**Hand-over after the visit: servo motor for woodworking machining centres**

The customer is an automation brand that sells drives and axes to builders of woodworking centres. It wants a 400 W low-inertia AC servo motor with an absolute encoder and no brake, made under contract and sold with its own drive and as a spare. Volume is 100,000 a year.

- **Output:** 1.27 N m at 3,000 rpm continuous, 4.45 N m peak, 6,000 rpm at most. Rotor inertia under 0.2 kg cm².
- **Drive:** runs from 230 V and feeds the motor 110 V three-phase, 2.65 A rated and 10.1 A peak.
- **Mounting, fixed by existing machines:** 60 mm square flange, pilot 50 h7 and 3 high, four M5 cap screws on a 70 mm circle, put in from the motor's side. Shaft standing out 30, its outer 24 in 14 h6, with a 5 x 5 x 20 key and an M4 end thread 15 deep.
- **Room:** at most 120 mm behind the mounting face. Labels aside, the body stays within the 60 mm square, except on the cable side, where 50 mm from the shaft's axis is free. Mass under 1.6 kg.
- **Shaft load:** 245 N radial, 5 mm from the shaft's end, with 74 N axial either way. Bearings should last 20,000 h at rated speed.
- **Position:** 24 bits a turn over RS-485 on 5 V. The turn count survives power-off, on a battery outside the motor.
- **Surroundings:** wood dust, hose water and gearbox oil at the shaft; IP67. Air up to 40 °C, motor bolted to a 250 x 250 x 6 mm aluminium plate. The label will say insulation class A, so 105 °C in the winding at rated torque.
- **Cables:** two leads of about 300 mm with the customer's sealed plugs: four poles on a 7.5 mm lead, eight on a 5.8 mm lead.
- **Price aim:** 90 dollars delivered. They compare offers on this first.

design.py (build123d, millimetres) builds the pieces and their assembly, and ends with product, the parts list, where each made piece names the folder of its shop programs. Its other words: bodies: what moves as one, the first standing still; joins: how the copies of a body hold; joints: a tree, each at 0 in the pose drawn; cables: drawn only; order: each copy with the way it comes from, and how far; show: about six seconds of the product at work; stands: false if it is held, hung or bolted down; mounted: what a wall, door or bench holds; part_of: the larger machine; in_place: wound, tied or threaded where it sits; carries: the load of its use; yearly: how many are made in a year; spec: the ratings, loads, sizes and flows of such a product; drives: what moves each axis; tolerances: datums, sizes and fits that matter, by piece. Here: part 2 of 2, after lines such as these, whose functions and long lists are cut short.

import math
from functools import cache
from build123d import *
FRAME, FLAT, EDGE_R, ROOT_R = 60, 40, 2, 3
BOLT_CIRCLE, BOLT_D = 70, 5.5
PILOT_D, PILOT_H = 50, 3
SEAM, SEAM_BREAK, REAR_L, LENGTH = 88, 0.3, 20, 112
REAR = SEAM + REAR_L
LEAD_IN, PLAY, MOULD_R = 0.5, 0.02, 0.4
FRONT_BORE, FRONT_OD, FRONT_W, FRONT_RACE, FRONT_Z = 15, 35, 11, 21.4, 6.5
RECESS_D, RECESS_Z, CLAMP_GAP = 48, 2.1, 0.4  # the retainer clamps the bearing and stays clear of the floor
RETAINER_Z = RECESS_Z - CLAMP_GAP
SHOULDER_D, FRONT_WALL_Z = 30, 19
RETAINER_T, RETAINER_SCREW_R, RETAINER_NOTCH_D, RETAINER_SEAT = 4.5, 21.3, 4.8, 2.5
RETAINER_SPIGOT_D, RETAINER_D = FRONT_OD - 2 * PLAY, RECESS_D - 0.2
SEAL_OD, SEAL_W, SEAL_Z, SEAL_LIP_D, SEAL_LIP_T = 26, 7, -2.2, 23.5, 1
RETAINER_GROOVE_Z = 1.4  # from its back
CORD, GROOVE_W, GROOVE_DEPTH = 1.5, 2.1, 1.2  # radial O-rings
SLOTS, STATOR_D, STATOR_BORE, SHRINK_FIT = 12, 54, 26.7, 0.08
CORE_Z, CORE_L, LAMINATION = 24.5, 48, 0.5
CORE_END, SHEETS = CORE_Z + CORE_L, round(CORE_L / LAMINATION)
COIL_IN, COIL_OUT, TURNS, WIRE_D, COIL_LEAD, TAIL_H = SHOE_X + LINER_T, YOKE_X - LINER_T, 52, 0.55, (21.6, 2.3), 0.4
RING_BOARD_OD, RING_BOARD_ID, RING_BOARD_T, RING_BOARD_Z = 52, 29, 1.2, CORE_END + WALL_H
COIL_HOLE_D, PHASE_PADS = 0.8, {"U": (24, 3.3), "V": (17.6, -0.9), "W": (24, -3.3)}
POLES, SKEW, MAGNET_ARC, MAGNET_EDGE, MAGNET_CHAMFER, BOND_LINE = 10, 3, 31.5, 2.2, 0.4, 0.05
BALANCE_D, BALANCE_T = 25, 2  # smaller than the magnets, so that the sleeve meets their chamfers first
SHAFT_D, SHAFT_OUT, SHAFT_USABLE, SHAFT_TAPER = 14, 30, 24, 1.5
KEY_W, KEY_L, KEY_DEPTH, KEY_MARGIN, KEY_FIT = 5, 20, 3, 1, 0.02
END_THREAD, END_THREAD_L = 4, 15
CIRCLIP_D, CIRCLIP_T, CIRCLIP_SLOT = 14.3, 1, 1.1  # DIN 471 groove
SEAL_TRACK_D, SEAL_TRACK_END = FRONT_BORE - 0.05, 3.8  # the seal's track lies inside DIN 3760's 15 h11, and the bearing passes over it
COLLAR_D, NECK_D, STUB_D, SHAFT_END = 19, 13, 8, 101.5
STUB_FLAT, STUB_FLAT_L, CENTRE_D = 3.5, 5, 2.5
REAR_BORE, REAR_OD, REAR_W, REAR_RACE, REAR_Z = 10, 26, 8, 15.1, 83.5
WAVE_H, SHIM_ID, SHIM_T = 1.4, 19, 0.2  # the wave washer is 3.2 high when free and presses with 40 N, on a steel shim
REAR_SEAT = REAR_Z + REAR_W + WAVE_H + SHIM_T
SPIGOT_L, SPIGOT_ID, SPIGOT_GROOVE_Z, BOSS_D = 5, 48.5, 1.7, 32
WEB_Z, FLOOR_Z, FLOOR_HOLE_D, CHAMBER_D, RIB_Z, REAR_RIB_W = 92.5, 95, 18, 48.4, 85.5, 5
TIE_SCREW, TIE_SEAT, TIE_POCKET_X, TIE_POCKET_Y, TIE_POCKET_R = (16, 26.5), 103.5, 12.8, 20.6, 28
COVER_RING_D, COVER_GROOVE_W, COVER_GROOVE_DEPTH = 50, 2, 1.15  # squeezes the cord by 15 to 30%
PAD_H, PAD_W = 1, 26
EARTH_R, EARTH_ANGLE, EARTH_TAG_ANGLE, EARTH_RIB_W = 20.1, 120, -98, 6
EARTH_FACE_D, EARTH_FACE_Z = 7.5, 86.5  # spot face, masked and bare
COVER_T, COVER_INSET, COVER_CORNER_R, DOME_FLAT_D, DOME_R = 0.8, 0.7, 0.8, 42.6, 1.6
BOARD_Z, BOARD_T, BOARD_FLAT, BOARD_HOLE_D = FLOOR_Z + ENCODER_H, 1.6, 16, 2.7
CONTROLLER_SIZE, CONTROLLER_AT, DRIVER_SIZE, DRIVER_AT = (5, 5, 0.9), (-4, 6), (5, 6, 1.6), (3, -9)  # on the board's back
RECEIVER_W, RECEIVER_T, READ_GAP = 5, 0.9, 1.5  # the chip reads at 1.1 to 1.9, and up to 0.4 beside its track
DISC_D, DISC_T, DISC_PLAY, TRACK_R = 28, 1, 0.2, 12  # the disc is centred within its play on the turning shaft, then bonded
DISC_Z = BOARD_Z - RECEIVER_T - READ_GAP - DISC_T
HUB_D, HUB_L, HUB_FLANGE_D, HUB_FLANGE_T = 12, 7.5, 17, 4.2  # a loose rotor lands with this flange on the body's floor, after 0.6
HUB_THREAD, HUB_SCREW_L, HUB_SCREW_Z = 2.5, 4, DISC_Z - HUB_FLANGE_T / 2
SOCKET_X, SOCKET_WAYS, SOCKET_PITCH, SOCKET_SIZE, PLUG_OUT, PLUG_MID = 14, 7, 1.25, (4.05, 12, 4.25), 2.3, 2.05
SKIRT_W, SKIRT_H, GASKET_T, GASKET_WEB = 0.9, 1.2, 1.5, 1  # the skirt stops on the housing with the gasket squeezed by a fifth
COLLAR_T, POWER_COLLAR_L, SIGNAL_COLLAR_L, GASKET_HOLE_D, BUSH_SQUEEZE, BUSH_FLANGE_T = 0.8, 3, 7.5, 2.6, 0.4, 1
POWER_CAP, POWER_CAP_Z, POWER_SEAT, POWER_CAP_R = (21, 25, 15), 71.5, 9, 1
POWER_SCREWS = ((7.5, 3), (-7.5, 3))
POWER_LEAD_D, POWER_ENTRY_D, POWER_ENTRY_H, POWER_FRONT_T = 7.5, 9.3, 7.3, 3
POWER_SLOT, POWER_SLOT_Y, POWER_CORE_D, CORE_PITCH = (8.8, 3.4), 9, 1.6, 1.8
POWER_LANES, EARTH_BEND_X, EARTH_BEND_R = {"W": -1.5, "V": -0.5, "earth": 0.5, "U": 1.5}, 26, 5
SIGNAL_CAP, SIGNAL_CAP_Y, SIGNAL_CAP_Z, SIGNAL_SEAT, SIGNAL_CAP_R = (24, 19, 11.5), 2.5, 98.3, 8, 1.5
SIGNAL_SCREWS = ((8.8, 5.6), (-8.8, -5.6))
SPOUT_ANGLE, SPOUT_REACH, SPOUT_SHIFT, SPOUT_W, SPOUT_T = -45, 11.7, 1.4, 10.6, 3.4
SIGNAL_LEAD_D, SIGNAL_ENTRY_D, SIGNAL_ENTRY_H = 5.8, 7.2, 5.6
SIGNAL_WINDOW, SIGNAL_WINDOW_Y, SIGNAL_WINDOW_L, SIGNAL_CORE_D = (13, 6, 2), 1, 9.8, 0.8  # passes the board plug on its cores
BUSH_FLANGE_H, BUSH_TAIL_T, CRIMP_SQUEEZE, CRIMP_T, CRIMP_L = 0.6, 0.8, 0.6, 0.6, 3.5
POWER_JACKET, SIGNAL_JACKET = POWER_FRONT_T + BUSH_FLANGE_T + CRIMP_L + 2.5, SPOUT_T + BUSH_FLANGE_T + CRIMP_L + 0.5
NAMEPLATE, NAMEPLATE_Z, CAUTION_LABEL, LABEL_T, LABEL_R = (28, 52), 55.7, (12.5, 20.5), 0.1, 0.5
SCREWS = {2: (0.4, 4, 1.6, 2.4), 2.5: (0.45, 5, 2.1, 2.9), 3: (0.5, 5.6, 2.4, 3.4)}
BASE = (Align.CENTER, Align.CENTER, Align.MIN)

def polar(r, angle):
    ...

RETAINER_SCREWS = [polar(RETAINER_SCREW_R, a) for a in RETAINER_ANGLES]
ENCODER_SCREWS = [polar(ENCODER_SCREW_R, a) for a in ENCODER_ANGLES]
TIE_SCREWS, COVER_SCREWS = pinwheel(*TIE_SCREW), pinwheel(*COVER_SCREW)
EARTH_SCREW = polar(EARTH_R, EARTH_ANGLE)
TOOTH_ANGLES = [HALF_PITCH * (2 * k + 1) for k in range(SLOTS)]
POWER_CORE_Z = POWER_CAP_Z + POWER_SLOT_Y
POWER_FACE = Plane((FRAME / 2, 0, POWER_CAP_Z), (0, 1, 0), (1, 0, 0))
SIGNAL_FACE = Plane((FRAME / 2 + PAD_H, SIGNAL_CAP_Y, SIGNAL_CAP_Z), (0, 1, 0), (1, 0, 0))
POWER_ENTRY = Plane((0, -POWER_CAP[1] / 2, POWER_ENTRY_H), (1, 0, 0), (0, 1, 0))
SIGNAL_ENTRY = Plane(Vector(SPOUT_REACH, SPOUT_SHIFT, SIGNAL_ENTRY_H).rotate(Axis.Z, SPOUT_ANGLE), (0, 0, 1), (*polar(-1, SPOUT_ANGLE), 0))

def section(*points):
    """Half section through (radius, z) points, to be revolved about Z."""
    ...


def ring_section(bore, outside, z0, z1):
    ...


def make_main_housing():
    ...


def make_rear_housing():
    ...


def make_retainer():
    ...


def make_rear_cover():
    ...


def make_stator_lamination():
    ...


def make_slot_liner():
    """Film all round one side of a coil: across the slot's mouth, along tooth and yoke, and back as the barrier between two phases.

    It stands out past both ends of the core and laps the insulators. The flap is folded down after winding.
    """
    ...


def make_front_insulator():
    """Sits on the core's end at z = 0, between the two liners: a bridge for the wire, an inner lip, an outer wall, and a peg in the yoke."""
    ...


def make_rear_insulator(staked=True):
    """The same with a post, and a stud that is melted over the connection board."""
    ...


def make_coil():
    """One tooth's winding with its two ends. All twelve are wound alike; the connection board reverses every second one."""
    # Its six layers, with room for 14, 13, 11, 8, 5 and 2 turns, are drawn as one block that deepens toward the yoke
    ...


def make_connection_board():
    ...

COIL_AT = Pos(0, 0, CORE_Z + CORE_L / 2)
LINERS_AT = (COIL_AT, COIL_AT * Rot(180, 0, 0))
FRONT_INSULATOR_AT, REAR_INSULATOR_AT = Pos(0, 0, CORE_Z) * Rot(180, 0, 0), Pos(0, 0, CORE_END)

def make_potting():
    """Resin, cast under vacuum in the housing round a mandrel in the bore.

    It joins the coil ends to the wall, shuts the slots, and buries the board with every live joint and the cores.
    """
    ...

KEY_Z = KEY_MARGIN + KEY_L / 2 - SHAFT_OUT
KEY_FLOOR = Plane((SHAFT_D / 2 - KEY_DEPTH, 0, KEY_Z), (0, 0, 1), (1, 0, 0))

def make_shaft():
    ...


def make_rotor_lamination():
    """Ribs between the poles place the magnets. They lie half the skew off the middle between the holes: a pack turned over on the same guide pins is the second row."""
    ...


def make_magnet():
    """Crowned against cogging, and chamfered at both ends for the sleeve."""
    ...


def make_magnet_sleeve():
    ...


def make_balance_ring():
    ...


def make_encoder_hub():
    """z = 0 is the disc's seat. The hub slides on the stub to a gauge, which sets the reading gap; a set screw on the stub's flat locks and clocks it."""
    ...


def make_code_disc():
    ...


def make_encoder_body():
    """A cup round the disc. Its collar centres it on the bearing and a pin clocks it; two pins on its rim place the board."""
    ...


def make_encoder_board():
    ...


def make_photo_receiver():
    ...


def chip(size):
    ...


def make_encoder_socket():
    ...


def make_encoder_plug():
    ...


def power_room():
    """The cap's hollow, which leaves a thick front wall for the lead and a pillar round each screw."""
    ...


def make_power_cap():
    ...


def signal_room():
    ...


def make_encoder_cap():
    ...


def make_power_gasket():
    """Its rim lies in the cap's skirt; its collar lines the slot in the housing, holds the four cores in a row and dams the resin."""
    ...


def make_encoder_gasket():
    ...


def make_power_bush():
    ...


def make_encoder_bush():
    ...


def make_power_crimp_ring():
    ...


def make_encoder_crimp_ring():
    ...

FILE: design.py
def lead_anchor(room, entry, lead_d, entry_d, wall, jacket_l):
    """Resin poured into the cap, spout down, over flange and ring: it holds the lead against pull, push and twist."""
    flange_r, ring_r, back = entry_d / 2 + BUSH_FLANGE_H, lead_d / 2 + BUSH_TAIL_T - CRIMP_SQUEEZE / 2 + CRIMP_T, wall + BUSH_FLANGE_T
    with BuildPart() as held:
        revolve(section((0, 0), (flange_r, 0), (flange_r, back), (ring_r, back), (ring_r, back + CRIMP_L),
                        (lead_d / 2, back + CRIMP_L), (lead_d / 2, jacket_l), (0, jacket_l)))
    with BuildPart() as resin:
        add(room)
        split(bisect_by=Plane.XY.offset(SKIRT_H), keep=Keep.TOP)
        split(bisect_by=entry.offset(jacket_l), keep=Keep.BOTTOM)
        with Locations(entry):
            add(held.part, mode=Mode.SUBTRACT)
    return resin.part


def make_power_anchor():
    return lead_anchor(power_room(), POWER_ENTRY, POWER_LEAD_D, POWER_ENTRY_D, POWER_FRONT_T, POWER_JACKET)


def make_encoder_anchor():
    return lead_anchor(signal_room(), SIGNAL_ENTRY, SIGNAL_LEAD_D, SIGNAL_ENTRY_D, SPOUT_T, SIGNAL_JACKET)


def label(size):
    with BuildPart() as film:
        with BuildSketch():
            RectangleRounded(*size, LABEL_R)
        extrude(amount=LABEL_T)
    return film.part


def make_nameplate():
    return label(NAMEPLATE)


def make_caution_label():
    return label(CAUTION_LABEL)


# Waterproof cable connectors; z runs from the gland's end to the mouth
# The gland nuts' threads and the seals inside are left undrawn

POWER_NUT_L, POWER_NUT_D, POWER_SHELL_Z, POWER_SHELL_D, POWER_RIB_D = 15.5, 18.4, 26.5, 19.6, 22
POWER_NOSE_Z, POWER_NOSE_D, POWER_PLUG_L, POWER_FLOOR_Z = 38.5, 17.5, 45.5, 36
POWER_PIN_D, POWER_PINS = 1.8, [polar(4.3, a) for a in (0, 90, 180, 270)]
SIGNAL_NUT_L, SIGNAL_NUT_D, SIGNAL_BARREL_Z, SIGNAL_BARREL_D, SIGNAL_GRIP_Z, SIGNAL_GRIP_D = 14.5, 13.6, 23.5, 16.2, 33.5, 18
SIGNAL_NOSE_Z, SIGNAL_NOSE_D, SIGNAL_PLUG_L, SIGNAL_FLOOR_Z = 40, 14, 45, 38
SIGNAL_PIN_D, SIGNAL_PINS = 1, [(0, 0)] + [polar(3.3, k * 360 / 7) for k in range(7)]


def gland_fingers(lead_d, count):
    """The tips of the collet that the nut closes onto the jacket."""
    with BuildPart() as fingers:
        with Locations((0, 0, 0.3)):
            with PolarLocations(lead_d / 2 + 0.5, count):
                Box(0.9, 1.1, 1, align=BASE)
    return fingers.part


def make_power_connector_nut():
    with BuildPart() as nut:
        Cylinder(POWER_NUT_D / 2, POWER_NUT_L, align=BASE)
        fillet(nut.edges().group_by(Axis.Z)[0], 3.5)
        # Six spanner pads with a grip rib between each two
        with PolarLocations(POWER_NUT_D / 2 - 1, 6):
            with Locations((0, 0, 9)):
                Box(2.8, 5, 10.5)
        with PolarLocations(POWER_NUT_D / 2 - 0.4, 6, 30):
            with Locations((0, 0, 9)):
                Cylinder(1.1, 10.5)
        Hole(POWER_LEAD_D / 2)
        revolve(ring_section(0, POWER_LEAD_D + 3, 0, 1), mode=Mode.SUBTRACT)
        add(gland_fingers(POWER_LEAD_D, 16))
        revolve(ring_section(0, 14, 7, POWER_NUT_L), mode=Mode.SUBTRACT)
    return nut.part


def make_power_connector_body():
    shell_r, nose_r = POWER_SHELL_D / 2, POWER_NOSE_D / 2
    with BuildPart() as body:
        # Back shell with spanner flats
        with BuildSketch(Plane.XY.offset(POWER_NUT_L + 1)):
            RegularPolygon(7.7, 6, major_radius=False, rotation=30)
        extrude(amount=8, taper=-6)
        revolve(section((0, POWER_NUT_L), (8.3, POWER_NUT_L), (shell_r, POWER_SHELL_Z - 2.5), (0, POWER_SHELL_Z - 2.5)), mode=Mode.INTERSECT)
        # A sunk panel in two of the flats
        with PolarLocations(7.6, 2):
            with Locations((0, 0, POWER_NUT_L + 2.2)):
                Box(2, 3.6, 5.4, align=(Align.MIN, Align.CENTER, Align.MIN), mode=Mode.SUBTRACT)
        revolve(section(
            (0, 7), (7, 7), (7, POWER_NUT_L + 1), (7.5, POWER_NUT_L + 1), (7.5, POWER_SHELL_Z - 2.5), (shell_r, POWER_SHELL_Z - 2.5),
            (shell_r, POWER_NOSE_Z), (nose_r, POWER_NOSE_Z), (nose_r, POWER_PLUG_L - 0.5), (nose_r - 0.5, POWER_PLUG_L), (0, POWER_PLUG_L)))
        # Three grip rings with raised lugs, tied by bars
        for z in (POWER_SHELL_Z, POWER_SHELL_Z + 4.8, POWER_SHELL_Z + 9.6):
            with BuildSketch(Plane.XY.offset(z)):
                Circle(POWER_RIB_D / 2)
                with PolarLocations(POWER_RIB_D / 2 - 0.6, 4, 45):
                    RectangleRounded(2.2, 5.5, 0.8)
            extrude(amount=2.3)
        with PolarLocations(shell_r, 4):
            with Locations((0, 0, POWER_SHELL_Z)):
                Box(POWER_RIB_D - POWER_SHELL_D - 0.2, 2.4, POWER_NOSE_Z - POWER_SHELL_Z - 0.1, align=BASE)
        # Bayonet lugs, and the mouth with its cross of barriers and its key
        with PolarLocations(nose_r, 3):
            with Locations((0, 0, POWER_PLUG_L - 2.2)):
                Box(1.6, 3.4, 1.6, align=BASE)
        with BuildSketch(Plane.XY.offset(POWER_FLOOR_Z)):
            Circle(nose_r - 1.7)
            Rectangle(POWER_NOSE_D, 0.9, rotation=45, mode=Mode.SUBTRACT)
            Rectangle(POWER_NOSE_D, 0.9, rotation=-45, mode=Mode.SUBTRACT)
            with Locations(Rot(0, 0, 45) * Pos(nose_r - 2, 0)):
                Rectangle(2, 2.2, mode=Mode.SUBTRACT)
        extrude(amount=POWER_PLUG_L, mode=Mode.SUBTRACT)
        revolve(ring_section(0, POWER_LEAD_D, 0, POWER_SHELL_Z), mode=Mode.SUBTRACT)
        with Locations(*[(x, y, POWER_SHELL_Z) for x, y in POWER_PINS]):
            Cylinder(POWER_PIN_D / 2, POWER_FLOOR_Z - POWER_SHELL_Z, align=BASE, mode=Mode.SUBTRACT)
    return body.part


def make_encoder_connector_nut():
    with BuildPart() as nut:
        Cylinder(SIGNAL_NUT_D / 2, SIGNAL_NUT_L, align=BASE)
        fillet(nut.edges().group_by(Axis.Z)[0], 2.8)
        # Six sunk panels for the spanner
        with BuildSketch(*[Plane.YZ.rotated((0, 0, a)).offset(SIGNAL_NUT_D / 2 - 0.9) for a in range(0, 360, 60)]):
            with Locations((0, 5)):
                RectangleRounded(4.4, 12, 1)
        extrude(amount=2, mode=Mode.SUBTRACT)
        Hole(SIGNAL_LEAD_D / 2)
        revolve(ring_section(0, SIGNAL_LEAD_D + 2.4, 0, 1), mode=Mode.SUBTRACT)
        add(gland_fingers(SIGNAL_LEAD_D, 12))
        revolve(ring_section(0, 10, 7, SIGNAL_NUT_L), mode=Mode.SUBTRACT)
    return nut.part


def make_encoder_connector_body():
    barrel_r, nose_r = SIGNAL_BARREL_D / 2, SIGNAL_NOSE_D / 2
    with BuildPart() as body:
        with BuildSketch(Plane.XY.offset(SIGNAL_NUT_L)):
            RegularPolygon(6, 6, major_radius=False, rotation=30)
        extrude(amount=SIGNAL_BARREL_Z - SIGNAL_NUT_L, taper=-4.5)
        revolve(section(
            (0, 7), (5, 7), (5, SIGNAL_BARREL_Z), (barrel_r - 0.4, SIGNAL_BARREL_Z), (barrel_r, SIGNAL_GRIP_Z), (nose_r, SIGNAL_GRIP_Z),
            (nose_r, SIGNAL_PLUG_L - 0.5), (nose_r - 0.5, SIGNAL_PLUG_L), (0, SIGNAL_PLUG_L)))
        # Arrow that points to the mouth
        with BuildSketch(Plane.YZ.rotated((0, 0, -45)).offset(barrel_r - 0.4)):
            with Locations((0, SIGNAL_GRIP_Z - 1.8)):
                RegularPolygon(1.2, 3, rotation=90)
        extrude(amount=1, mode=Mode.SUBTRACT)
        # Grip collar with two flats and finger grooves
        with BuildSketch(Plane.XY.offset(SIGNAL_GRIP_Z)):
            Circle(SIGNAL_GRIP_D / 2)
            Rectangle(SIGNAL_BARREL_D, SIGNAL_GRIP_D, mode=Mode.INTERSECT)
            with Locations(*[polar(SIGNAL_GRIP_D / 2 + 2, side + a) for side in (90, 270) for a in (-42, -14, 14, 42)]):
                Circle(2.6, mode=Mode.SUBTRACT)
        extrude(amount=SIGNAL_NOSE_Z - SIGNAL_GRIP_Z)
        with PolarLocations(nose_r, 3, 60):
            with Locations((0, 0, SIGNAL_PLUG_L - 2)):
                Box(1.2, 2.8, 1.4, align=BASE)
        with BuildSketch(Plane.XY.offset(SIGNAL_FLOOR_Z)):
            Circle(nose_r - 1.4)
            with Locations((1.4 - nose_r, 0)):
                Circle(0.9, mode=Mode.SUBTRACT)
        extrude(amount=SIGNAL_PLUG_L, mode=Mode.SUBTRACT)
        revolve(ring_section(0, SIGNAL_LEAD_D, 0, SIGNAL_BARREL_Z), mode=Mode.SUBTRACT)
        with Locations(*[(x, y, SIGNAL_BARREL_Z) for x, y in SIGNAL_PINS]):
            Cylinder(SIGNAL_PIN_D / 2, SIGNAL_FLOOR_Z - SIGNAL_BARREL_Z, align=BASE, mode=Mode.SUBTRACT)
    return body.part


def contact_pin(d, length):
    with BuildPart() as pin:
        Cylinder(d / 2, length, align=BASE)
        fillet(pin.edges().group_by(Axis.Z)[-1], 0.4 * d)
    return pin.part


def make_power_connector_pin():
    return contact_pin(POWER_PIN_D, POWER_PLUG_L - POWER_SHELL_Z - 1.5)


def make_encoder_connector_pin():
    return contact_pin(SIGNAL_PIN_D, SIGNAL_PLUG_L - SIGNAL_BARREL_Z - 1.2)


# Standard parts

def pan_screw(thread, length):
    pitch, head_d, head_h, _ = SCREWS[thread]
    with BuildPart() as screw:
        Cylinder(head_d / 2, head_h, align=BASE)
        fillet(screw.edges().group_by(Axis.Z)[-1], 0.55 * head_h)
        revolve(section((0, 0), (thread / 2, 0), (thread / 2, 0.6 * pitch - length), (thread / 2 - 0.6 * pitch, -length), (0, -length)))
        with BuildSketch(Plane.XZ) as blade:
            Polygon((-0.28 * head_d, head_h), (-0.08 * head_d, 0.4 * head_h), (0.08 * head_d, 0.4 * head_h), (0.28 * head_d, head_h), align=None)
        recess = extrude(amount=0.06 * head_d, both=True, mode=Mode.PRIVATE)
        with PolarLocations(0, 2, angular_range=180):
            add(recess, mode=Mode.SUBTRACT)
    return screw.part


def set_screw(thread, length):
    """ISO 4026; z = 0 is its top."""
    with BuildPart() as screw:
        revolve(section((0, 0), (thread / 2, 0), (thread / 2, 0.3 - length), (thread / 2 - 0.3, -length), (0, -length)))
        with BuildSketch():
            RegularPolygon(0.26 * thread, 6, major_radius=False)
        extrude(amount=-0.6 * thread, mode=Mode.SUBTRACT)
    return screw.part


def inner_ring(bore, race, width):
    with BuildPart() as ring:
        revolve(ring_section(bore, race, 0, width))
        chamfer(ring.edges().filter_by(GeomType.CIRCLE).group_by(SortBy.RADIUS)[0], 0.3)
        with Locations((0, 0, width / 2)):
            Torus(race / 2 + 1.4, 2, mode=Mode.SUBTRACT)
    return ring.part


def outer_ring(race, outside, width):
    """With the balls and shields."""
    with BuildPart() as ring:
        revolve(ring_section(race + 0.4, outside, 0, width))
        chamfer(ring.edges().filter_by(GeomType.CIRCLE).group_by(SortBy.RADIUS)[-1], 0.3)
        with Locations((0, 0, width / 2)):
            Torus(race / 2 + 1.4, 1.98)
    return ring.part


def o_ring(bore, cord):
    with BuildPart() as ring:
        Torus((bore + cord) / 2, cord / 2)
    return ring.part


def make_shaft_seal():
    """DIN 3760 A: the air side lies on z = 0. It is fitted greased, with its open side outward, against the gearbox's oil and water."""
    r, h, w = SEAL_TRACK_D / 2, (SEAL_OD - SEAL_TRACK_D) / 2, SEAL_W
    case = [(0.93, 0), (1, 0.1), (1, 0.9), (0.93, 1), (0.76, 1), (0.72, 0.95), (0.72, 0.28)]
    lip = [(0.3, 0.28), (0.25, 0.42), (0.3, 0.56), (0.3, 0.76), (0.36, 0.8), (0.36, 0.88), (0.3, 0.95), (0.23, 0.95), (0, 0.72), (0.205, 0.28), (0.22, 0)]
    with BuildPart() as seal:
        revolve(section(*[(r + a * h, b * w) for a, b in case], *[(r + a * w, b * w) for a, b in lip]))
        with Locations((0, 0, 0.66 * w)):
            Torus(r + 0.34 * w, 0.07 * w)
    return seal.part


def make_wave_washer():
    bore, outside, thick = 21.4, 25.6, 0.3
    wave = (WAVE_H - thick) / 2
    rims = [Edge.make_spline([(*polar(d / 2, a), wave + wave * math.cos(math.radians(3 * a))) for a in range(0, 360, 10)], periodic=True) for d in (bore, outside)]
    with BuildPart() as washer:
        extrude(Face.make_surface_from_curves(*rims), amount=thick, dir=(0, 0, 1))
    return washer.part


def make_shim():
    """DIN 988, in the middle of its tolerance."""
    with BuildPart() as shim:
        revolve(ring_section(SHIM_ID, REAR_OD - 0.2, 0, SHIM_T))
    return shim.part


def make_circlip():
    lug, back, gap, lug_w, eye = 3.6, 2.2, 3.3, 3.4, 1.7
    inner, across = CIRCLIP_D / 2, (gap + lug_w) / 2
    with BuildPart() as ring:
        with BuildSketch():
            with Locations((0, 0.2 * back)):
                Circle(inner + 0.8 * back)
            with Locations((-across, -0.6 * inner), (across, -0.6 * inner)):
                Rectangle(lug_w, inner + lug, align=(Align.CENTER, Align.MAX))
            Circle(inner + lug, mode=Mode.INTERSECT)
            Circle(inner, mode=Mode.SUBTRACT)
            Rectangle(gap, inner + 2 * lug, align=(Align.CENTER, Align.MAX), mode=Mode.SUBTRACT)
            down = math.sqrt((inner + lug - eye) ** 2 - across**2)
            with Locations((-across, -down), (across, -down)):
                Circle(eye / 2, mode=Mode.SUBTRACT)
        extrude(amount=CIRCLIP_T)
    return ring.part


def make_key():
    with BuildPart() as key:
        with BuildSketch():
            SlotOverall(KEY_L, KEY_W)
        extrude(amount=KEY_W)
        chamfer(key.edges().group_by(Axis.Z)[0] + key.edges().group_by(Axis.Z)[-1], 0.3)
    return key.part


TAG_T, TAG_L, TAG_BARREL_D, TAG_BARREL_L, LOCK_WASHER_T = 0.8, 11, 3.2, 5, 0.4


def make_earth_tag():
    """DIN 46234 crimp ring terminal for M3; z = 0 bears on the lock washer."""
    with BuildPart() as tag:
        with BuildSketch():
            Circle(3)
            Rectangle(TAG_L - TAG_BARREL_L + 1, TAG_BARREL_D - 0.2, align=(Align.MIN, Align.CENTER))
            Circle(1.6, mode=Mode.SUBTRACT)
        extrude(amount=TAG_T)
        with BuildSketch(Plane.YZ.offset(TAG_L)):
            with Locations((0, TAG_BARREL_D / 2 + 0.05)):
                Circle(TAG_BARREL_D / 2)
                Circle(POWER_CORE_D / 2, mode=Mode.SUBTRACT)
        extrude(amount=-TAG_BARREL_L)
    return tag.part


def make_earth_lock_washer():
    """DIN 6798 A, pressed flat."""
    bore, outside, teeth = 3.2, 6, 9
    with BuildPart() as washer:
        with BuildSketch():
            Circle(outside / 2)
            Circle(bore / 2, mode=Mode.SUBTRACT)
            with PolarLocations(outside / 2, teeth):
                Rectangle(1.4, 0.3, mode=Mode.SUBTRACT)
        extrude(amount=LOCK_WASHER_T)
    return washer.part


# Places in the product: the motor lies on its side with the shaft toward -x

MOTOR = Plane((0, 0, FRAME / 2), (0, 1, 0), (1, 0, 0)).location
FLIP = Rot(180, 0, 0)
POWER_CAP_AT, SIGNAL_CAP_AT = MOTOR * POWER_FACE.location, MOTOR * SIGNAL_FACE.location
POWER_ENTRY_AT, SIGNAL_ENTRY_AT = POWER_CAP_AT * POWER_ENTRY.location, SIGNAL_CAP_AT * SIGNAL_ENTRY.location
POWER_PLUG_AT = Plane((52, 57, 47.5), z_dir=(0.76, 0.56, 0.33)).location * Rot(0, 0, 90)
SIGNAL_PLUG_AT = Plane((44, 37, 48.5), z_dir=(0.95, 0.16, 0.28)).location * Rot(0, 0, 55)
SOCKET_AT = MOTOR * Pos(SOCKET_X, SIGNAL_CAP_Y, BOARD_Z + BOARD_T)
EARTH_FACE_AT = MOTOR * Pos(*EARTH_SCREW, EARTH_FACE_Z) * Rot(0, 0, EARTH_ANGLE + EARTH_TAG_ANGLE) * FLIP
EARTH_TAG_AT = EARTH_FACE_AT * Pos(0, 0, LOCK_WASHER_T)
TEETH = [MOTOR * Rot(0, 0, a) for a in TOOTH_ANGLES]
ROTOR_PACKS = (MOTOR * Pos(0, 0, CORE_Z), MOTOR * Pos(0, 0, CORE_END) * FLIP)
MAGNET_ANGLES = [(row - 0.5) * SKEW + k * 360 / POLES for row in (0, 1) for k in range(POLES)]


def at(z, x=0.0, y=0.0):
    return MOTOR * Pos(x, y, z)


if __name__ == "__main__":
    stator_lamination, rotor_lamination, magnet, balance_ring = make_stator_lamination(), make_rotor_lamination(), make_magnet(), make_balance_ring()
    power_pin, signal_pin = make_power_connector_pin(), make_encoder_connector_pin()
    m2x8, m3x25 = pan_screw(2, 8), pan_screw(3, 25)
    m2_5x6, m2_5x12, m2_5x16 = (pan_screw(2.5, length) for length in (6, 12, 16))
    assembly = Compound(children=[
        MOTOR * make_main_housing(),  # Main housing-1
        at(SEAM) * make_rear_housing(),  # Rear housing-1
        at(REAR) * make_rear_cover(),  # Rear cover-1
        at(RETAINER_Z) * make_retainer(),  # Bearing retainer-1
        *[tooth * Pos(0, 0, CORE_Z + i * LAMINATION) * stator_lamination for tooth in TEETH for i in range(SHEETS)],  # Stator lamination
        *[tooth * side * make_slot_liner() for tooth in TEETH for side in LINERS_AT],  # Slot liner
        *[tooth * FRONT_INSULATOR_AT * make_front_insulator() for tooth in TEETH],  # Front insulator
        *[tooth * REAR_INSULATOR_AT * make_rear_insulator() for tooth in TEETH],  # Rear insulator
        *[tooth * COIL_AT * make_coil() for tooth in TEETH],  # Stator coil
        at(RING_BOARD_Z) * make_connection_board(),  # Connection board-1
        MOTOR * make_potting(),  # Stator potting-1
        MOTOR * make_shaft(),  # Shaft-1
        MOTOR * KEY_FLOOR.location * make_key(),  # Key-1
        *[pack * Pos(0, 0, i * LAMINATION) * rotor_lamination for pack in ROTOR_PACKS for i in range(SHEETS // 2)],  # Rotor lamination
        *[at(CORE_Z + k // POLES * CORE_L / 2) * Rot(0, 0, a) * magnet for k, a in enumerate(MAGNET_ANGLES)],  # Rotor magnet
        at(CORE_Z + CORE_L / 2) * make_magnet_sleeve(),  # Magnet sleeve-1
        *[at(z) * balance_ring for z in (CORE_Z - BALANCE_T, CORE_END)],  # Balance ring
        at(FRONT_Z) * inner_ring(FRONT_BORE, FRONT_RACE, FRONT_W),  # Front bearing inner ring-1
        at(FRONT_Z) * outer_ring(FRONT_RACE, FRONT_OD, FRONT_W),  # Front bearing outer ring-1
        at(REAR_Z) * inner_ring(REAR_BORE, REAR_RACE, REAR_W),  # Rear bearing inner ring-1
        at(REAR_Z) * outer_ring(REAR_RACE, REAR_OD, REAR_W),  # Rear bearing outer ring-1
        at(FRONT_Z - CIRCLIP_T) * make_circlip(),  # Circlip-1
        at(REAR_Z + REAR_W) * make_wave_washer(),  # Wave washer-1
        at(REAR_SEAT - SHIM_T) * make_shim(),  # Shim-1
        at(SEAL_Z + SEAL_W) * FLIP * make_shaft_seal(),  # Shaft seal-1
        at(RETAINER_Z + RETAINER_GROOVE_Z + GROOVE_W / 2) * o_ring(FRONT_OD - 2 * CORD, CORD),  # Retainer O-ring-1
        at(SEAM - SPIGOT_GROOVE_Z - GROOVE_W / 2) * o_ring(STATOR_D - 2 * CORD, CORD),  # Housing O-ring-1
        at(REAR - COVER_GROOVE_DEPTH + CORD / 2) * o_ring(COVER_RING_D, CORD),  # Cover O-ring-1
        at(DISC_Z) * make_encoder_hub(),  # Encoder hub-1
        at(DISC_Z) * make_code_disc(),  # Encoder disc-1
        at(FLOOR_Z) * make_encoder_body(),  # Encoder body-1
        at(BOARD_Z) * make_encoder_board(),  # Encoder board-1
        at(BOARD_Z - RECEIVER_T, y=TRACK_R) * make_photo_receiver(),  # Photo receiver-1
        at(BOARD_Z + BOARD_T, *CONTROLLER_AT) * chip(CONTROLLER_SIZE),  # Encoder controller-1
        at(BOARD_Z + BOARD_T, *DRIVER_AT) * chip(DRIVER_SIZE),  # Line driver-1
        SOCKET_AT * make_encoder_socket(),  # Board socket-1
        SOCKET_AT * make_encoder_plug(),  # Board plug-1
        POWER_CAP_AT * make_power_cap(),  # Power cap-1
        POWER_CAP_AT * make_power_gasket(),  # Power cap gasket-1
        POWER_ENTRY_AT * make_power_bush(),  # Power lead grommet-1
        POWER_ENTRY_AT * Pos(0, 0, POWER_FRONT_T + BUSH_FLANGE_T) * make_power_crimp_ring(),  # Power lead clamp ring-1
        POWER_CAP_AT * make_power_anchor(),  # Power cap potting-1
        SIGNAL_CAP_AT * make_encoder_cap(),  # Encoder cap-1
        SIGNAL_CAP_AT * make_encoder_gasket(),  # Encoder cap gasket-1
        SIGNAL_ENTRY_AT * make_encoder_bush(),  # Encoder lead grommet-1
        SIGNAL_ENTRY_AT * Pos(0, 0, SPOUT_T + BUSH_FLANGE_T) * make_encoder_crimp_ring(),  # Encoder lead clamp ring-1
        SIGNAL_CAP_AT * make_encoder_anchor(),  # Encoder cap potting-1
        POWER_PLUG_AT * make_power_connector_body(),  # Power plug-1
        POWER_PLUG_AT * make_power_connector_nut(),  # Power plug gland nut-1
        *[POWER_PLUG_AT * Pos(x, y, POWER_SHELL_Z) * power_pin for x, y in POWER_PINS],  # Power plug pin
        SIGNAL_PLUG_AT * make_encoder_connector_body(),  # Encoder plug-1
        SIGNAL_PLUG_AT * make_encoder_connector_nut(),  # Encoder plug gland nut-1
        *[SIGNAL_PLUG_AT * Pos(x, y, SIGNAL_BARREL_Z) * signal_pin for x, y in SIGNAL_PINS],  # Encoder plug pin
        EARTH_TAG_AT * make_earth_tag(),  # Earth tag-1
        EARTH_FACE_AT * make_earth_lock_washer(),  # Earth lock washer-1
        EARTH_TAG_AT * Pos(0, 0, TAG_T) * pan_screw(3, 6),  # Earth screw-1
        *[at(RETAINER_Z - RETAINER_SEAT, x, y) * FLIP * m2x8 for x, y in RETAINER_SCREWS],  # Retainer screw, thread lock
        *[at(TIE_SEAT, x, y) * m3x25 for x, y in TIE_SCREWS],  # Housing screw, thread lock
        *[at(REAR + COVER_T, x, y) * m2_5x6 for x, y in COVER_SCREWS],  # Cover screw, thread lock
        at(HUB_SCREW_Z, x=STUB_FLAT + HUB_SCREW_L) * Rot(0, 90, 0) * set_screw(HUB_THREAD, HUB_SCREW_L),  # Hub screw, thread lock-1
        *[at(BOARD_Z + BOARD_T, x, y) * m2_5x16 for x, y in ENCODER_SCREWS],  # Encoder screw, thread lock
        *[POWER_CAP_AT * Pos(x, y, POWER_SEAT) * m2_5x12 for x, y in POWER_SCREWS],  # Cap screw, thread lock
        *[SIGNAL_CAP_AT * Pos(x, y, SIGNAL_SEAT) * m2_5x12 for x, y in SIGNAL_SCREWS],  # Cap screw, thread lock
        at(NAMEPLATE_Z, y=FRAME / 2) * Rot(-90, 0, 0) * make_nameplate(),  # Nameplate-1
        at(LENGTH) * make_caution_label(),  # Caution label-1
    ])


def copies(name, count, first=1):
    return [f"{name}-{k}" for k in range(first, first + count)]


def made(folder, material, finish, **more):
    return {"folder": folder, "material": material, "finish": finish, **more}


def bought(name, material, finish, grams, **more):
    return {"bought": name, "material": material, "finish": finish, "grams": grams, **more}


def point(place, x, y, z):
    return [round(v, 2) for v in (place * Pos(x, y, z)).position]


def heading(place, x, y, z):
    return [round(v, 3) for v in ((place * Pos(x, y, z)).position - place.position).normalized()]


def stop(place, position, direction):
    return ["frame", point(place, *position), heading(place, *direction)]


def lead(d, entry, jacket_l, loop, plug, plug_depth):
    """A jacketed lead from its clamp ring, out of the cap, round its loop and into its plug."""
    way = [Vector(point(entry, 0, 0, 0)), *map(Vector, loop), Vector(point(plug, 0, 0, 0))]
    slack = [["frame", list(b), [round(v, 3) for v in ((b - a).normalized() + (c - b).normalized()).normalized()]] for a, b, c in zip(way, way[1:], way[2:])]
    return {"d": d, "finish": "black rubber", "through": [
        stop(entry, (0, 0, jacket_l), (0, 0, -1)), stop(entry, (0, 0, 0), (0, 0, -1)), *slack,
        stop(plug, (0, 0, 0), (0, 0, 1)), stop(plug, (0, 0, plug_depth), (0, 0, 1))]}


POWER_LOOP = [(44.5, 41.5, 30.5), (29, 59.5, 33), (18, 80, 26), (1.5, 95.5, 17.5), (-26, 99.5, 8.5), (-47, 87, 4),
              (-52, 61.5, 5.5), (-42, 42, 10), (-21.5, 32.5, 13.5), (1, 34.5, 21), (20.5, 38, 29), (38, 48, 41.5)]
SIGNAL_LOOP = [(78, 39.5, 46.5), (54, 53, 38.5), (42.5, 58, 38), (24.5, 74, 35.5), (4, 93, 28), (-26, 97, 21.5),
               (-45, 82, 17), (-47, 57, 17.5), (-36.5, 40, 21), (-19.5, 32, 25), (2, 33.5, 31), (30, 35.5, 43)]
# The signal cores in the order of the socket's ways, each with its radius and angle in the jacket
SIGNAL_LAY = {"brown": (0.9, 180), "blue": (0.9, 120), "white": (0.9, 240), "orange": (0, 0), "red": (0.9, 60), "black": (0.9, 300), "grey": (0.9, 0)}


def power_core(colour, name, lay, *end):
    """From its place in the jacket along the cap, in a row through the slot, and a phase straight on to its pad."""
    y, x, z = POWER_LANES[name] * CORE_PITCH, FRAME / 2 + POWER_ENTRY_H, POWER_CORE_Z
    out, across = polar(0.75 * POWER_CORE_D, lay)
    jacket_z, bend = POWER_CAP_Z - POWER_CAP[1] / 2 + POWER_JACKET, 3.5 * POWER_CORE_D
    return {"d": POWER_CORE_D, "finish": f"{colour} plastic", "through": [
        stop(MOTOR, (x + out, across, jacket_z), (0, 0, 1)), stop(MOTOR, (x, y, z - bend), (0, 0, 1)), stop(MOTOR, (x - bend, y, z), (-1, 0, 0)),
        stop(MOTOR, (EARTH_BEND_X if end else PHASE_PADS[name][0], y, z), (-1, 0, 0)), *end]}


def earth_way():
    """Out of the resin, in one arch through a pocket of the rear housing, which stows its slack, and over a rib into the terminal."""
    r, rise = EARTH_BEND_X - EARTH_BEND_R, POWER_CORE_Z + EARTH_BEND_R
    arch = [stop(MOTOR, (*polar(r, a), z), (*polar(1, a + 90), 0)) for a, z in ((17, rise + EARTH_BEND_R), (52, RIB_Z - 1.3), (66, RIB_Z - 1.3))]
    return [stop(MOTOR, (r, POWER_LANES["earth"] * CORE_PITCH, rise), (0, 0, 1)), *arch,
            *[stop(EARTH_TAG_AT, (x, 0, TAG_BARREL_D / 2 + 0.05), (-1, 0, 0)) for x in (TAG_L, TAG_L - TAG_BARREL_L + 1)]]

def signal_core(colour, way, across, up):
    """From the jacket's end through the lined window, up beside the encoder and into the board plug."""
    bend, lane, plug_x = 3.5, (way - SOCKET_WAYS // 2) * SOCKET_PITCH, SOCKET_X + PLUG_OUT
    jacket = Vector(SPOUT_REACH - SIGNAL_JACKET, SPOUT_SHIFT + across, SIGNAL_ENTRY_H + up).rotate(Axis.Z, SPOUT_ANGLE)
    down = Vector(SPOUT_REACH - SIGNAL_JACKET - bend - up, SPOUT_SHIFT + across).rotate(Axis.Z, SPOUT_ANGLE)
    z = SIGNAL_CAP_Z + down.Y
    rise, mouth_x = (BOARD_Z + BOARD_T + PLUG_MID - z) / 2, FRAME / 2 + PAD_H - SIGNAL_COLLAR_L
    return {"d": SIGNAL_CORE_D, "finish": f"{colour} plastic", "through": [
        stop(SIGNAL_CAP_AT, jacket, (*polar(-1, SPOUT_ANGLE), 0)), stop(SIGNAL_CAP_AT, (down.X, down.Y, SIGNAL_ENTRY_H - bend), (0, 0, -1)),
        stop(MOTOR, (mouth_x + 1, SIGNAL_CAP_Y + lane, z), (-1, 0, 0)),
        stop(MOTOR, ((mouth_x + 1 + plug_x) / 2, SIGNAL_CAP_Y + lane, z + rise), (0, 0, 1)),
        stop(SOCKET_AT, (PLUG_OUT, lane, PLUG_MID), (-1, 0, 0))]}


STATOR_SHEETS = [copies("Stator lamination", SHEETS, k * SHEETS + 1) for k in range(SLOTS)]
ROTOR_SHEETS, MAGNETS = copies("Rotor lamination", SHEETS), copies("Rotor magnet", 2 * POLES)
PACK_SHEETS = (ROTOR_SHEETS[:SHEETS // 2], ROTOR_SHEETS[:SHEETS // 2 - 1:-1])
COILS = copies("Stator coil", SLOTS)
POWER_PLUG = ["Power plug-1", "Power plug gland nut-1", *copies("Power plug pin", len(POWER_PINS))]
SIGNAL_PLUG = ["Encoder plug-1", "Encoder plug gland nut-1", *copies("Encoder plug pin", len(SIGNAL_PINS))]
POWER_CONNECTOR, SIGNAL_CONNECTOR = "waterproof cable connector, 4 pins, 600 V 15 A, IP67", "waterproof cable connector, 8 pins, 30 V 2 A, IP67"
FROM_FRONT, FROM_REAR, FROM_SIDE, FROM_ABOVE = [-1, 0, 0], [1, 0, 0], [0, 1, 0], [0, 0, 1]


def put(names, way=None, travel=None):
    step = {"put": [names] if isinstance(names, str) else names}
    return step | {"from": way, "travel": travel} if way else step


def fit(d, z, size, **more):
    """A toleranced diameter on the piece's axis."""
    return {"at": [-d / 2, 0, z], "size": size, "ra": 0.8, **more}


def face(r, z, within):
    """A toleranced face, square to the piece's axis."""
    return {"at": [-r, 0, z], "place": within}


def pack_steps(name, sheets):
    """The sheets stack up in the die's heated choke, where their varnish bonds them; only whole packs are handled."""
    return {"group": name, "steps": [put(sheets[0]), *[put(sheet, FROM_REAR, 2) for sheet in sheets[1:]]]}


def segment_steps(k):
    """Insulate and wind one tooth."""
    return {"group": f"segment {k + 1}", "steps": [
        pack_steps(f"tooth pack {k + 1}", STATOR_SHEETS[k]), put(f"@tooth pack {k + 1}"),
        put(f"Front insulator-{k + 1}", FROM_FRONT, 6), put(f"Rear insulator-{k + 1}", FROM_REAR, 6), put(copies("Slot liner", 2, 2 * k + 1), FROM_REAR, 61),
        {"put": [COILS[k]], "in_place": "wound"}]}


def cap_steps(name, ring_way, path):
    """The ring is crimped on the free lead; then the lead is drawn back into its cap and potted."""
    return {"group": f"{name.lower()} cap", "steps": [
        put(f"{name} cap-1"),
        {"group": f"{name.lower()} lead", "steps": [put(f"{name} lead grommet-1"), put(f"{name} lead clamp ring-1", ring_way, 6)]},
        {"put": [f"@{name.lower()} lead"], "path": path}, {"put": [f"{name} cap potting-1"], "in_place": "poured"}]}


product = {
    "name": "AC servo motor, 400 W, 60 mm flange",
    "yearly": 100000,
    "pieces": {
        "Main housing": made("main_housing", "aluminium A380", "black paint"),
        "Rear housing": made("rear_housing", "aluminium A380", "black paint"),
        "Rear cover": made("rear_cover", "steel DC01", "black paint"),
        "Bearing retainer": made("bearing_retainer", "aluminium A380", "aluminium"),
        "Stator lamination": made("stator_lamination", "electrical steel M400-50A", "steel"),
        "Slot liner": made("slot_liner", "PET", "white plastic"),
        "Front insulator": made("front_insulator", "PBT-GF30 V0", "white plastic"),
        "Rear insulator": made("rear_insulator", "PBT-GF30 V0", "white plastic", set=True),
        "Stator coil": bought(f"enamelled copper wire {WIRE_D} mm, heavy build, {TURNS} turns, 2.65 A", "copper", "copper", 13.8),
        "Connection board": made("connection_board", "FR4", "green"),
        "Stator potting": bought("epoxy potting resin, class F, mineral filled, 1 W/m K", "epoxy resin", "#8a5a2b plastic", 42),
        "Shaft": made("shaft", "steel C45", "bright steel"),
        "Key": bought("parallel key DIN6885 A 5 x 5 x 20, steel C45", "steel C45", "bright steel", 3.71),
        "Rotor lamination": made("rotor_lamination", "electrical steel M400-50A", "steel"),
        "Rotor magnet": bought("neodymium arc magnet N48SH, 24 x 6.8 x 2.5, nickel plated", "neodymium", "nickel", 2.74),
        "Magnet sleeve": made("magnet_sleeve", "stainless steel 304", "stainless steel"),
        "Balance ring": made("balance_ring", "aluminium 5052-H32", "aluminium"),
        "Front bearing inner ring": {"bought": "BEARING 6202"},
        "Front bearing outer ring": {"bought": "BEARING 6202"},
        "Rear bearing inner ring": {"bought": "BEARING 6000"},
        "Rear bearing outer ring": {"bought": "BEARING 6000"},
        "Circlip": bought("shaft circlip DIN 471 15 x 1, groove 14.3 x 1.1", "spring steel", "blackened spring steel", 0.718, flexible=True),
        "Wave washer": bought("wave spring washer for bearing 6000, 25.6 x 21.4 x 0.3, 40 N", "spring steel", "bright steel", 0.365, flexible=True),
        "Shim": bought("shim ring 19 x 26 x 0.2, steel, DIN 988", "steel", "bright steel", 0.38),
        "Shaft seal": bought("rotary shaft seal 15 x 26 x 7, type A, fkm", "rubber FKM", "black rubber", 5.5),
        "Retainer O-ring": {"bought": "ORING 32x1.5"},
        "Housing O-ring": {"bought": "ORING 51x1.5"},
        "Cover O-ring": {"bought": "ORING 50x1.5"},
        "Encoder hub": made("encoder_hub", "aluminium 6061-T6", "aluminium"),
        "Encoder disc": bought("reflective code disc, 1024 lines and an absolute track, chrome on glass, 28 x 12 x 1", "glass", "chrome", 1.3),
        "Encoder body": made("encoder_body", "PPS-GF40", "black plastic"),
        "Encoder board": made("encoder_board", "FR4", "green"),
        "Photo receiver": bought("reflective absolute encoder chip, 24 bit, with LED, photodiodes and 14-bit interpolator, SPI, 3.3 V, 125 C, QFN 5 x 5", "epoxy resin", "black plastic", 0.07),
        "Encoder controller": bought("microcontroller, 32 bit, SPI and UART, 3.3 V, 125 C, QFN 5 x 5", "epoxy resin", "black plastic", 0.07),
        "Line driver": bought("RS-485 transceiver, 3.3 V, 125 C, SO-8", "epoxy resin", "black plastic", 0.08),
        "Board socket": bought("JST GH socket SM07B-GHS-TB, 7 ways, 1 A, 105 C", "PA6", "white plastic", 0.25),
        "Board plug": bought("JST GH plug GHR-07V-S, 7 ways, 1 A, 105 C", "PA6", "white plastic", 0.15),
        "Power cap": made("power_cap", "PBT-GF30 V0", "black plastic"),
        "Power cap gasket": made("power_cap_gasket", "rubber NBR", "black rubber"),
        "Power lead grommet": made("power_lead_grommet", "rubber NBR", "black rubber"),
        "Power lead clamp ring": bought("crimp ring, closed to 8.5 x 0.6 x 3.5", "brass", "tinned", 0.51),
        "Power cap potting": bought("epoxy potting resin, flexibilised", "epoxy resin", "black plastic", 1.2),
        "Encoder cap": made("encoder_cap", "PBT-GF30 V0", "black plastic"),
        "Encoder cap gasket": made("encoder_cap_gasket", "rubber NBR", "black rubber"),
        "Encoder lead grommet": made("encoder_lead_grommet", "rubber NBR", "black rubber"),
        "Encoder lead clamp ring": bought("crimp ring, closed to 6.8 x 0.6 x 3.5", "brass", "tinned", 0.42),
        "Encoder cap potting": bought("epoxy potting resin, flexibilised", "epoxy resin", "black plastic", 0.5),
        "Power plug": bought(POWER_CONNECTOR, "PA6", "black plastic", 12),
        "Power plug gland nut": bought(POWER_CONNECTOR, "PA6", "black plastic", 4),
        "Power plug pin": bought(POWER_CONNECTOR, "brass", "gold", 0.38),
        "Encoder plug": bought(SIGNAL_CONNECTOR, "PA6", "black plastic", 7),
        "Encoder plug gland nut": bought(SIGNAL_CONNECTOR, "PA6", "black plastic", 2),
        "Encoder plug pin": bought(SIGNAL_CONNECTOR, "brass", "gold", 0.13),
        "Earth tag": bought("crimp ring terminal DIN 46234 M3, bare, 0.5 to 1 mm2", "copper, tinned", "tinned", 0.5),
        "Earth lock washer": bought("serrated lock washer DIN 6798 A M3, 3.2 x 6 x 0.4", "spring steel", "zinc steel", 0.06),
        "Earth screw": {"bought": "ISO7045 M3x6"},
        # The thread lock also seals the power cap's two holes, which run through the housing's wall; all others are blind or outside the seals
        "Retainer screw, thread lock": {"bought": "ISO7045 M2x8", "finish": "zinc steel"},
        "Housing screw, thread lock": {"bought": "ISO7045 M3x25", "finish": "blackened steel"},
        "Cover screw, thread lock": {"bought": "ISO7045 M2.5x6", "finish": "blackened steel"},
        "Hub screw, thread lock": {"bought": "ISO4026 M2.5x4"},
        "Encoder screw, thread lock": {"bought": "ISO7045 M2.5x16"},
        "Cap screw, thread lock": {"bought": "ISO7045 M2.5x12", "finish": "blackened steel"},
        "Nameplate": made("nameplate", "PET", "#d8d9dd plastic"),
        "Caution label": made("caution_label", "PET", "white plastic"),
    },
    "bodies": {
        "frame": ["Main housing-1"],
        "rotor": ["Shaft-1", "Key-1", *ROTOR_SHEETS, *MAGNETS, "Magnet sleeve-1", *copies("Balance ring", 2), "Front bearing inner ring-1",
                  "Rear bearing inner ring-1", "Circlip-1", "Encoder hub-1", "Encoder disc-1", "Hub screw, thread lock-1"],
    },
    "joins": [
        # Laminations are bonded by their baked varnish
        *[[a, b, "glue"] for stack in (*STATOR_SHEETS, *PACK_SHEETS) for a, b in zip(stack, stack[1:])],
        *[[stack[0], "Main housing-1", "glue"] for stack in STATOR_SHEETS],
        *[[name, "Stator potting-1", "glue"] for name in (*COILS, *copies("Front insulator", SLOTS), *copies("Rear insulator", SLOTS), *copies("Slot liner", 2 * SLOTS))],
        ["Stator potting-1", "Main housing-1", "glue"], ["Stator potting-1", "Connection board-1", "glue"],
        *[[stack[0], "Stator potting-1", "glue"] for stack in STATOR_SHEETS],
        *[[name, "Connection board-1", "stake"] for name in copies("Rear insulator", SLOTS)],
        *[[name, "Connection board-1", "solder"] for name in COILS],
        *[[name, "Shaft-1", "press"] for name in (*ROTOR_SHEETS, *copies("Balance ring", 2), "Front bearing inner ring-1", "Rear bearing inner ring-1")],
        *[[name, other, "glue"] for k, name in enumerate(MAGNETS) for other in (f"Balance ring-{1 + k // POLES}", "Magnet sleeve-1")],
        ["Key-1", "Shaft-1", "press"], ["Circlip-1", "Shaft-1", "snap"], ["Shaft seal-1", "Bearing retainer-1", "press"],
        ["Encoder disc-1", "Encoder hub-1", "glue"], ["Photo receiver-1", "Encoder board-1", "solder"],
        ["Encoder controller-1", "Encoder board-1", "solder"], ["Line driver-1", "Encoder board-1", "solder"],
        ["Board socket-1", "Encoder board-1", "solder"], ["Board plug-1", "Board socket-1", "snap"],
        ["Power lead grommet-1", "Power cap-1", "press"], ["Encoder lead grommet-1", "Encoder cap-1", "press"],
        ["Power lead clamp ring-1", "Power lead grommet-1", "crimp"], ["Encoder lead clamp ring-1", "Encoder lead grommet-1", "crimp"],
        *[[f"{name} cap potting-1", f"{name} {other}-1", "glue"] for name in ("Power", "Encoder") for other in ("cap", "lead clamp ring")],
        ["Nameplate-1", "Main housing-1", "glue"], ["Caution label-1", "Rear cover-1", "glue"],
    ],
    "joints": [{"name": "shaft", "type": "hinge", "on": "frame", "moves": "rotor", "at": point(MOTOR, 0, 0, 0), "axis": FROM_REAR}],
    # Direct drive; 3,000 rpm rated, 6,000 at most. With the magnets at 100 C it gives 1.36 N m at the rated 2.65 A and 4.5 N m at the peak 10.1 A
    # (cold 1.49 and 4.9). At 1.84 ohm a phase the rated torque loses 47 W in the warm winding, which stays near 104 C on a 250 x 250 x 6 plate at 40 C
    "drives": [{"joint": "shaft", "by": ["Stator coil-1", "Rotor magnet-1"], "rated": 1.27, "peak": 4.45, "speed": 36000, "brake": False}],
    # Supply rails, all from the separate 230 V servo drive, which also holds the fuses, the overload trip and the stop circuit (safe torque off):
    #   U, V, W: 110 V three-phase, 2.65 A rated, 10.1 A peak; power plug -> 0.5 mm2 cores -> connection board -> twelve coils in star
    #   Earth: power plug -> green core -> crimped earth tag, on a serrated washer that bites a bare face of the rear housing, with its own screw
    #   5 V, 80 mA at most, and its return: encoder plug -> board plug -> encoder board -> 3.3 V for encoder chip, controller and line driver
    #   3.6 V battery pair, under 0.1 mA: the same lead, keeps the turn count; RS-485 pair: angle and temperature to the drive; shield
    #   There is no brake and no fan.
    "cables": [
        lead(POWER_LEAD_D, POWER_ENTRY_AT, POWER_JACKET, POWER_LOOP, POWER_PLUG_AT, POWER_SHELL_Z),
        lead(SIGNAL_LEAD_D, SIGNAL_ENTRY_AT, SIGNAL_JACKET, SIGNAL_LOOP, SIGNAL_PLUG_AT, SIGNAL_BARREL_Z),
        power_core("black", "W", 240),
        power_core("white", "V", 330),
        power_core("green", "earth", 150, *earth_way()),
        power_core("red", "U", 60),
        *[signal_core(colour, way, *polar(*lay)) for way, (colour, lay) in enumerate(SIGNAL_LAY.items())],
    ],
    "order": [
        put("Main housing-1"),
        {"group": "stator", "steps": [
            *[step for k in range(SLOTS) for step in (segment_steps(k), put(f"@segment {k + 1}", FROM_REAR if k else None, 61))],
            put("Connection board-1", FROM_REAR, 5)]},
        put("@stator", FROM_REAR, 74),
        # The cap brings the stripped phase cores onto their pads, where they are soldered and inspected from the open, empty bore, then potted
        put("Power cap gasket-1", FROM_SIDE, 6), cap_steps("Power", FROM_REAR, [[3.2, 0, 0], [0, -15, 0]]),
        put("@power cap", FROM_SIDE, 6), put(copies("Cap screw, thread lock", 2), FROM_SIDE, 20), {"put": ["Stator potting-1"], "in_place": "poured"},
        # The rear housing closes before the rotor is in, with the earth core in view through the bore
        {"group": "rear housing", "steps": [
            put("Rear housing-1"), put("Housing O-ring-1", FROM_FRONT, 6),
            put("Earth lock washer-1", FROM_FRONT, 6), put("Earth tag-1", FROM_FRONT, 6), put("Earth screw-1", FROM_FRONT, 12)]},
        put("@rear housing", FROM_REAR, 20), put(copies("Housing screw, thread lock", 4), FROM_REAR, 32),
        # The motor now stands on its rear face: shim and wave washer lie greased in their seat, and the rotor is lowered onto them
        put("Shim-1", FROM_FRONT, 101), put("Wave washer-1", FROM_FRONT, 101),
        {"group": "rotor", "steps": [
            put("Shaft-1"), put("Balance ring-1", FROM_REAR, 81),
            *[step for k, sheets in enumerate(PACK_SHEETS, 1) for step in (pack_steps(f"rotor pack {k}", sheets), put(f"@rotor pack {k}", FROM_REAR, 79))],
            *[put(name, heading(MOTOR, *polar(1, a), 0), 5) for name, a in zip(MAGNETS, MAGNET_ANGLES)],
            put("Balance ring-2", FROM_REAR, 31), put("Magnet sleeve-1", FROM_REAR, 81),
            put(["Front bearing inner ring-1", "Front bearing outer ring-1"], FROM_FRONT, 50), put("Circlip-1", FROM_FRONT, 40),
            put(["Rear bearing inner ring-1", "Rear bearing outer ring-1"], FROM_REAR, 20)]},
        put("@rotor", FROM_FRONT, 108),
        {"group": "retainer", "steps": [put("Bearing retainer-1"), put("Shaft seal-1", FROM_FRONT, 10), put("Retainer O-ring-1", FROM_REAR, 6)]},
        put("@retainer", FROM_FRONT, 40), put(copies("Retainer screw, thread lock", 3), FROM_FRONT, 12), put("Key-1", FROM_SIDE, 6),
        # A gauge on the body's rim sets the hub's height, and its screw is tightened through the lead's window; the disc is centred last, on the turning shaft
        put("Encoder body-1", FROM_REAR, 18), put("Encoder hub-1", FROM_REAR, 18), put("Hub screw, thread lock-1", FROM_SIDE, 30), put("Encoder disc-1", FROM_REAR, 10),
        {"group": "encoder board", "steps": [put("Encoder board-1"), put("Photo receiver-1", FROM_FRONT, 3),
            put(["Encoder controller-1", "Line driver-1"], FROM_REAR, 3), put("Board socket-1", FROM_REAR, 3)]},
        put("@encoder board", FROM_REAR, 10), put(copies("Encoder screw, thread lock", 3), FROM_REAR, 22),
        # The finished lead's plug goes in through the lined window, up beside the encoder and into its socket; the cap follows it
        put("Encoder cap gasket-1", FROM_SIDE, 10),
        {"put": ["Board plug-1"], "path": [[0, 5.7, 0], [round(SIGNAL_CAP_Z + SIGNAL_WINDOW_Y - BOARD_Z - BOARD_T - PLUG_MID, 2), 0, 0], [0, 18, 0]]},
        cap_steps("Encoder", heading(SIGNAL_ENTRY_AT, 0, 0, 1), [[2.6, 0, -2.6], [0, -12, 0]]),
        put("@encoder cap", FROM_SIDE, 6), put(copies("Cap screw, thread lock", 2, 3), FROM_SIDE, 18),
        put("Cover O-ring-1", FROM_REAR, 5), put("Rear cover-1", FROM_REAR, 6), put(copies("Cover screw, thread lock", 4), FROM_REAR, 10),
        put("Nameplate-1", FROM_ABOVE, 3), put("Caution label-1", FROM_REAR, 3),
        put(SIGNAL_PLUG, FROM_ABOVE, 40), put(POWER_PLUG, FROM_SIDE, 40),
    ],
    "show": [{"move": {"shaft": 90}, "seconds": 0.8}, {"move": {"shaft": 270}, "seconds": 0.8}, {"move": {"shaft": -180}, "seconds": 1.4},
             {"move": {"shaft": 1440}, "seconds": 3, "steady": True}],
    "carries": [{"on": ["Shaft-1"], "newtons": 245}],
    "stands": False,
    "mounted": ["Main housing-1"],
    "part_of": "woodworking machining centre",
    "tolerances": {
        "Main housing": {"general": "ISO 2768-mK", "datums": [[FRAME / 2 - 2, 0, 0], [PILOT_D / 2, 0, -PILOT_H / 2]], "features": [
            fit(PILOT_D, -PILOT_H / 2, "h7"), fit(FRONT_OD, FRONT_Z + FRONT_W / 2, "H7", position=0.02), fit(STATOR_D, CORE_Z + CORE_L / 2, "H7", position=0.04),
            fit(RECESS_D, 0, "H9"), face(FRONT_OD / 2 + 3, RECESS_Z, 0.05), face(SHOULDER_D / 2 + 1, FRONT_Z + FRONT_W, 0.05), face(FRAME / 2 - 1, SEAM, 0.1)]},
        "Rear housing": {"general": "ISO 2768-mK", "datums": [[FRAME / 2 - 1.5, 0, 0], [(STATOR_D - PLAY) / 2, 0, -SPIGOT_GROOVE_Z / 2]], "features": [
            fit(STATOR_D - PLAY, -SPIGOT_GROOVE_Z / 2, "h7"), fit(REAR_OD, REAR_Z + REAR_W / 2 - SEAM, "H7", position=0.02),
            fit(FLOOR_HOLE_D, FLOOR_Z - SEAM - 1, "H8", position=0.03), fit(STATOR_D - 2 * GROOVE_DEPTH, -SPIGOT_GROOVE_Z - GROOVE_W / 2, "h9"),
            face(REAR_OD / 2 - 2, REAR_SEAT - SEAM, 0.1), face(FLOOR_HOLE_D / 2 + 3, FLOOR_Z - SEAM, 0.05), face(FRAME / 2 - 2, REAR_L, 0.025),
            face((COVER_RING_D + COVER_GROOVE_W) / 2, REAR_L - COVER_GROOVE_DEPTH, 0.025)]},
        "Bearing retainer": {"general": "ISO 2768-mK", "datums": [[SHOULDER_D / 2 + 1, 0, FRONT_Z - RETAINER_Z], [RETAINER_SPIGOT_D / 2, 0, RETAINER_GROOVE_Z / 2]], "features": [
            fit(SEAL_OD, 0, "H8", position=0.05), fit(RETAINER_SPIGOT_D, RETAINER_GROOVE_Z / 2, "h7"), fit(RETAINER_D, -1, "h9"),
            fit(FRONT_OD - 2 * GROOVE_DEPTH, RETAINER_GROOVE_Z + GROOVE_W / 2, "h9"), face(FRONT_OD / 2 + 3, 0, 0.05)]},
        "Shaft": {"general": "ISO 2768-mK", "features": [
            fit(SHAFT_D, KEY_Z, "h6"), fit(FRONT_BORE, FRONT_Z + FRONT_W / 2, [0, 0.009]), fit(REAR_BORE, REAR_Z + REAR_W / 2, [0, 0.007]),
            fit(SEAL_TRACK_D, 0, "h8", ra=0.4), fit(STUB_D - PLAY, DISC_Z - HUB_L + 1, "js6", position=0.01)]},
        "Encoder hub": {"general": "ISO 2768-fH", "features": [fit(STUB_D, 1 - HUB_L, "H7")]},
    },
    "spec": {
        "grams": 1500, "volts": 110, "watts": 400, "ip": 67, "rpm": 3000,
        "mates": [["Main housing-1", f"PCD {BOLT_CIRCLE}"], ["Shaft-1", f"M{END_THREAD}"]],
        "loads": [{"on": "Shaft-1", "newtons": 245, "way": [0, 0, -1], "at": point(MOTOR, 0, 0, 5 - SHAFT_OUT)},
                  {"on": "Shaft-1", "newtons": 74, "way": FROM_REAR, "at": point(MOTOR, 0, 0, -SHAFT_OUT)},
                  {"joint": "shaft", "newton_metres": 4.45}],
    },
}
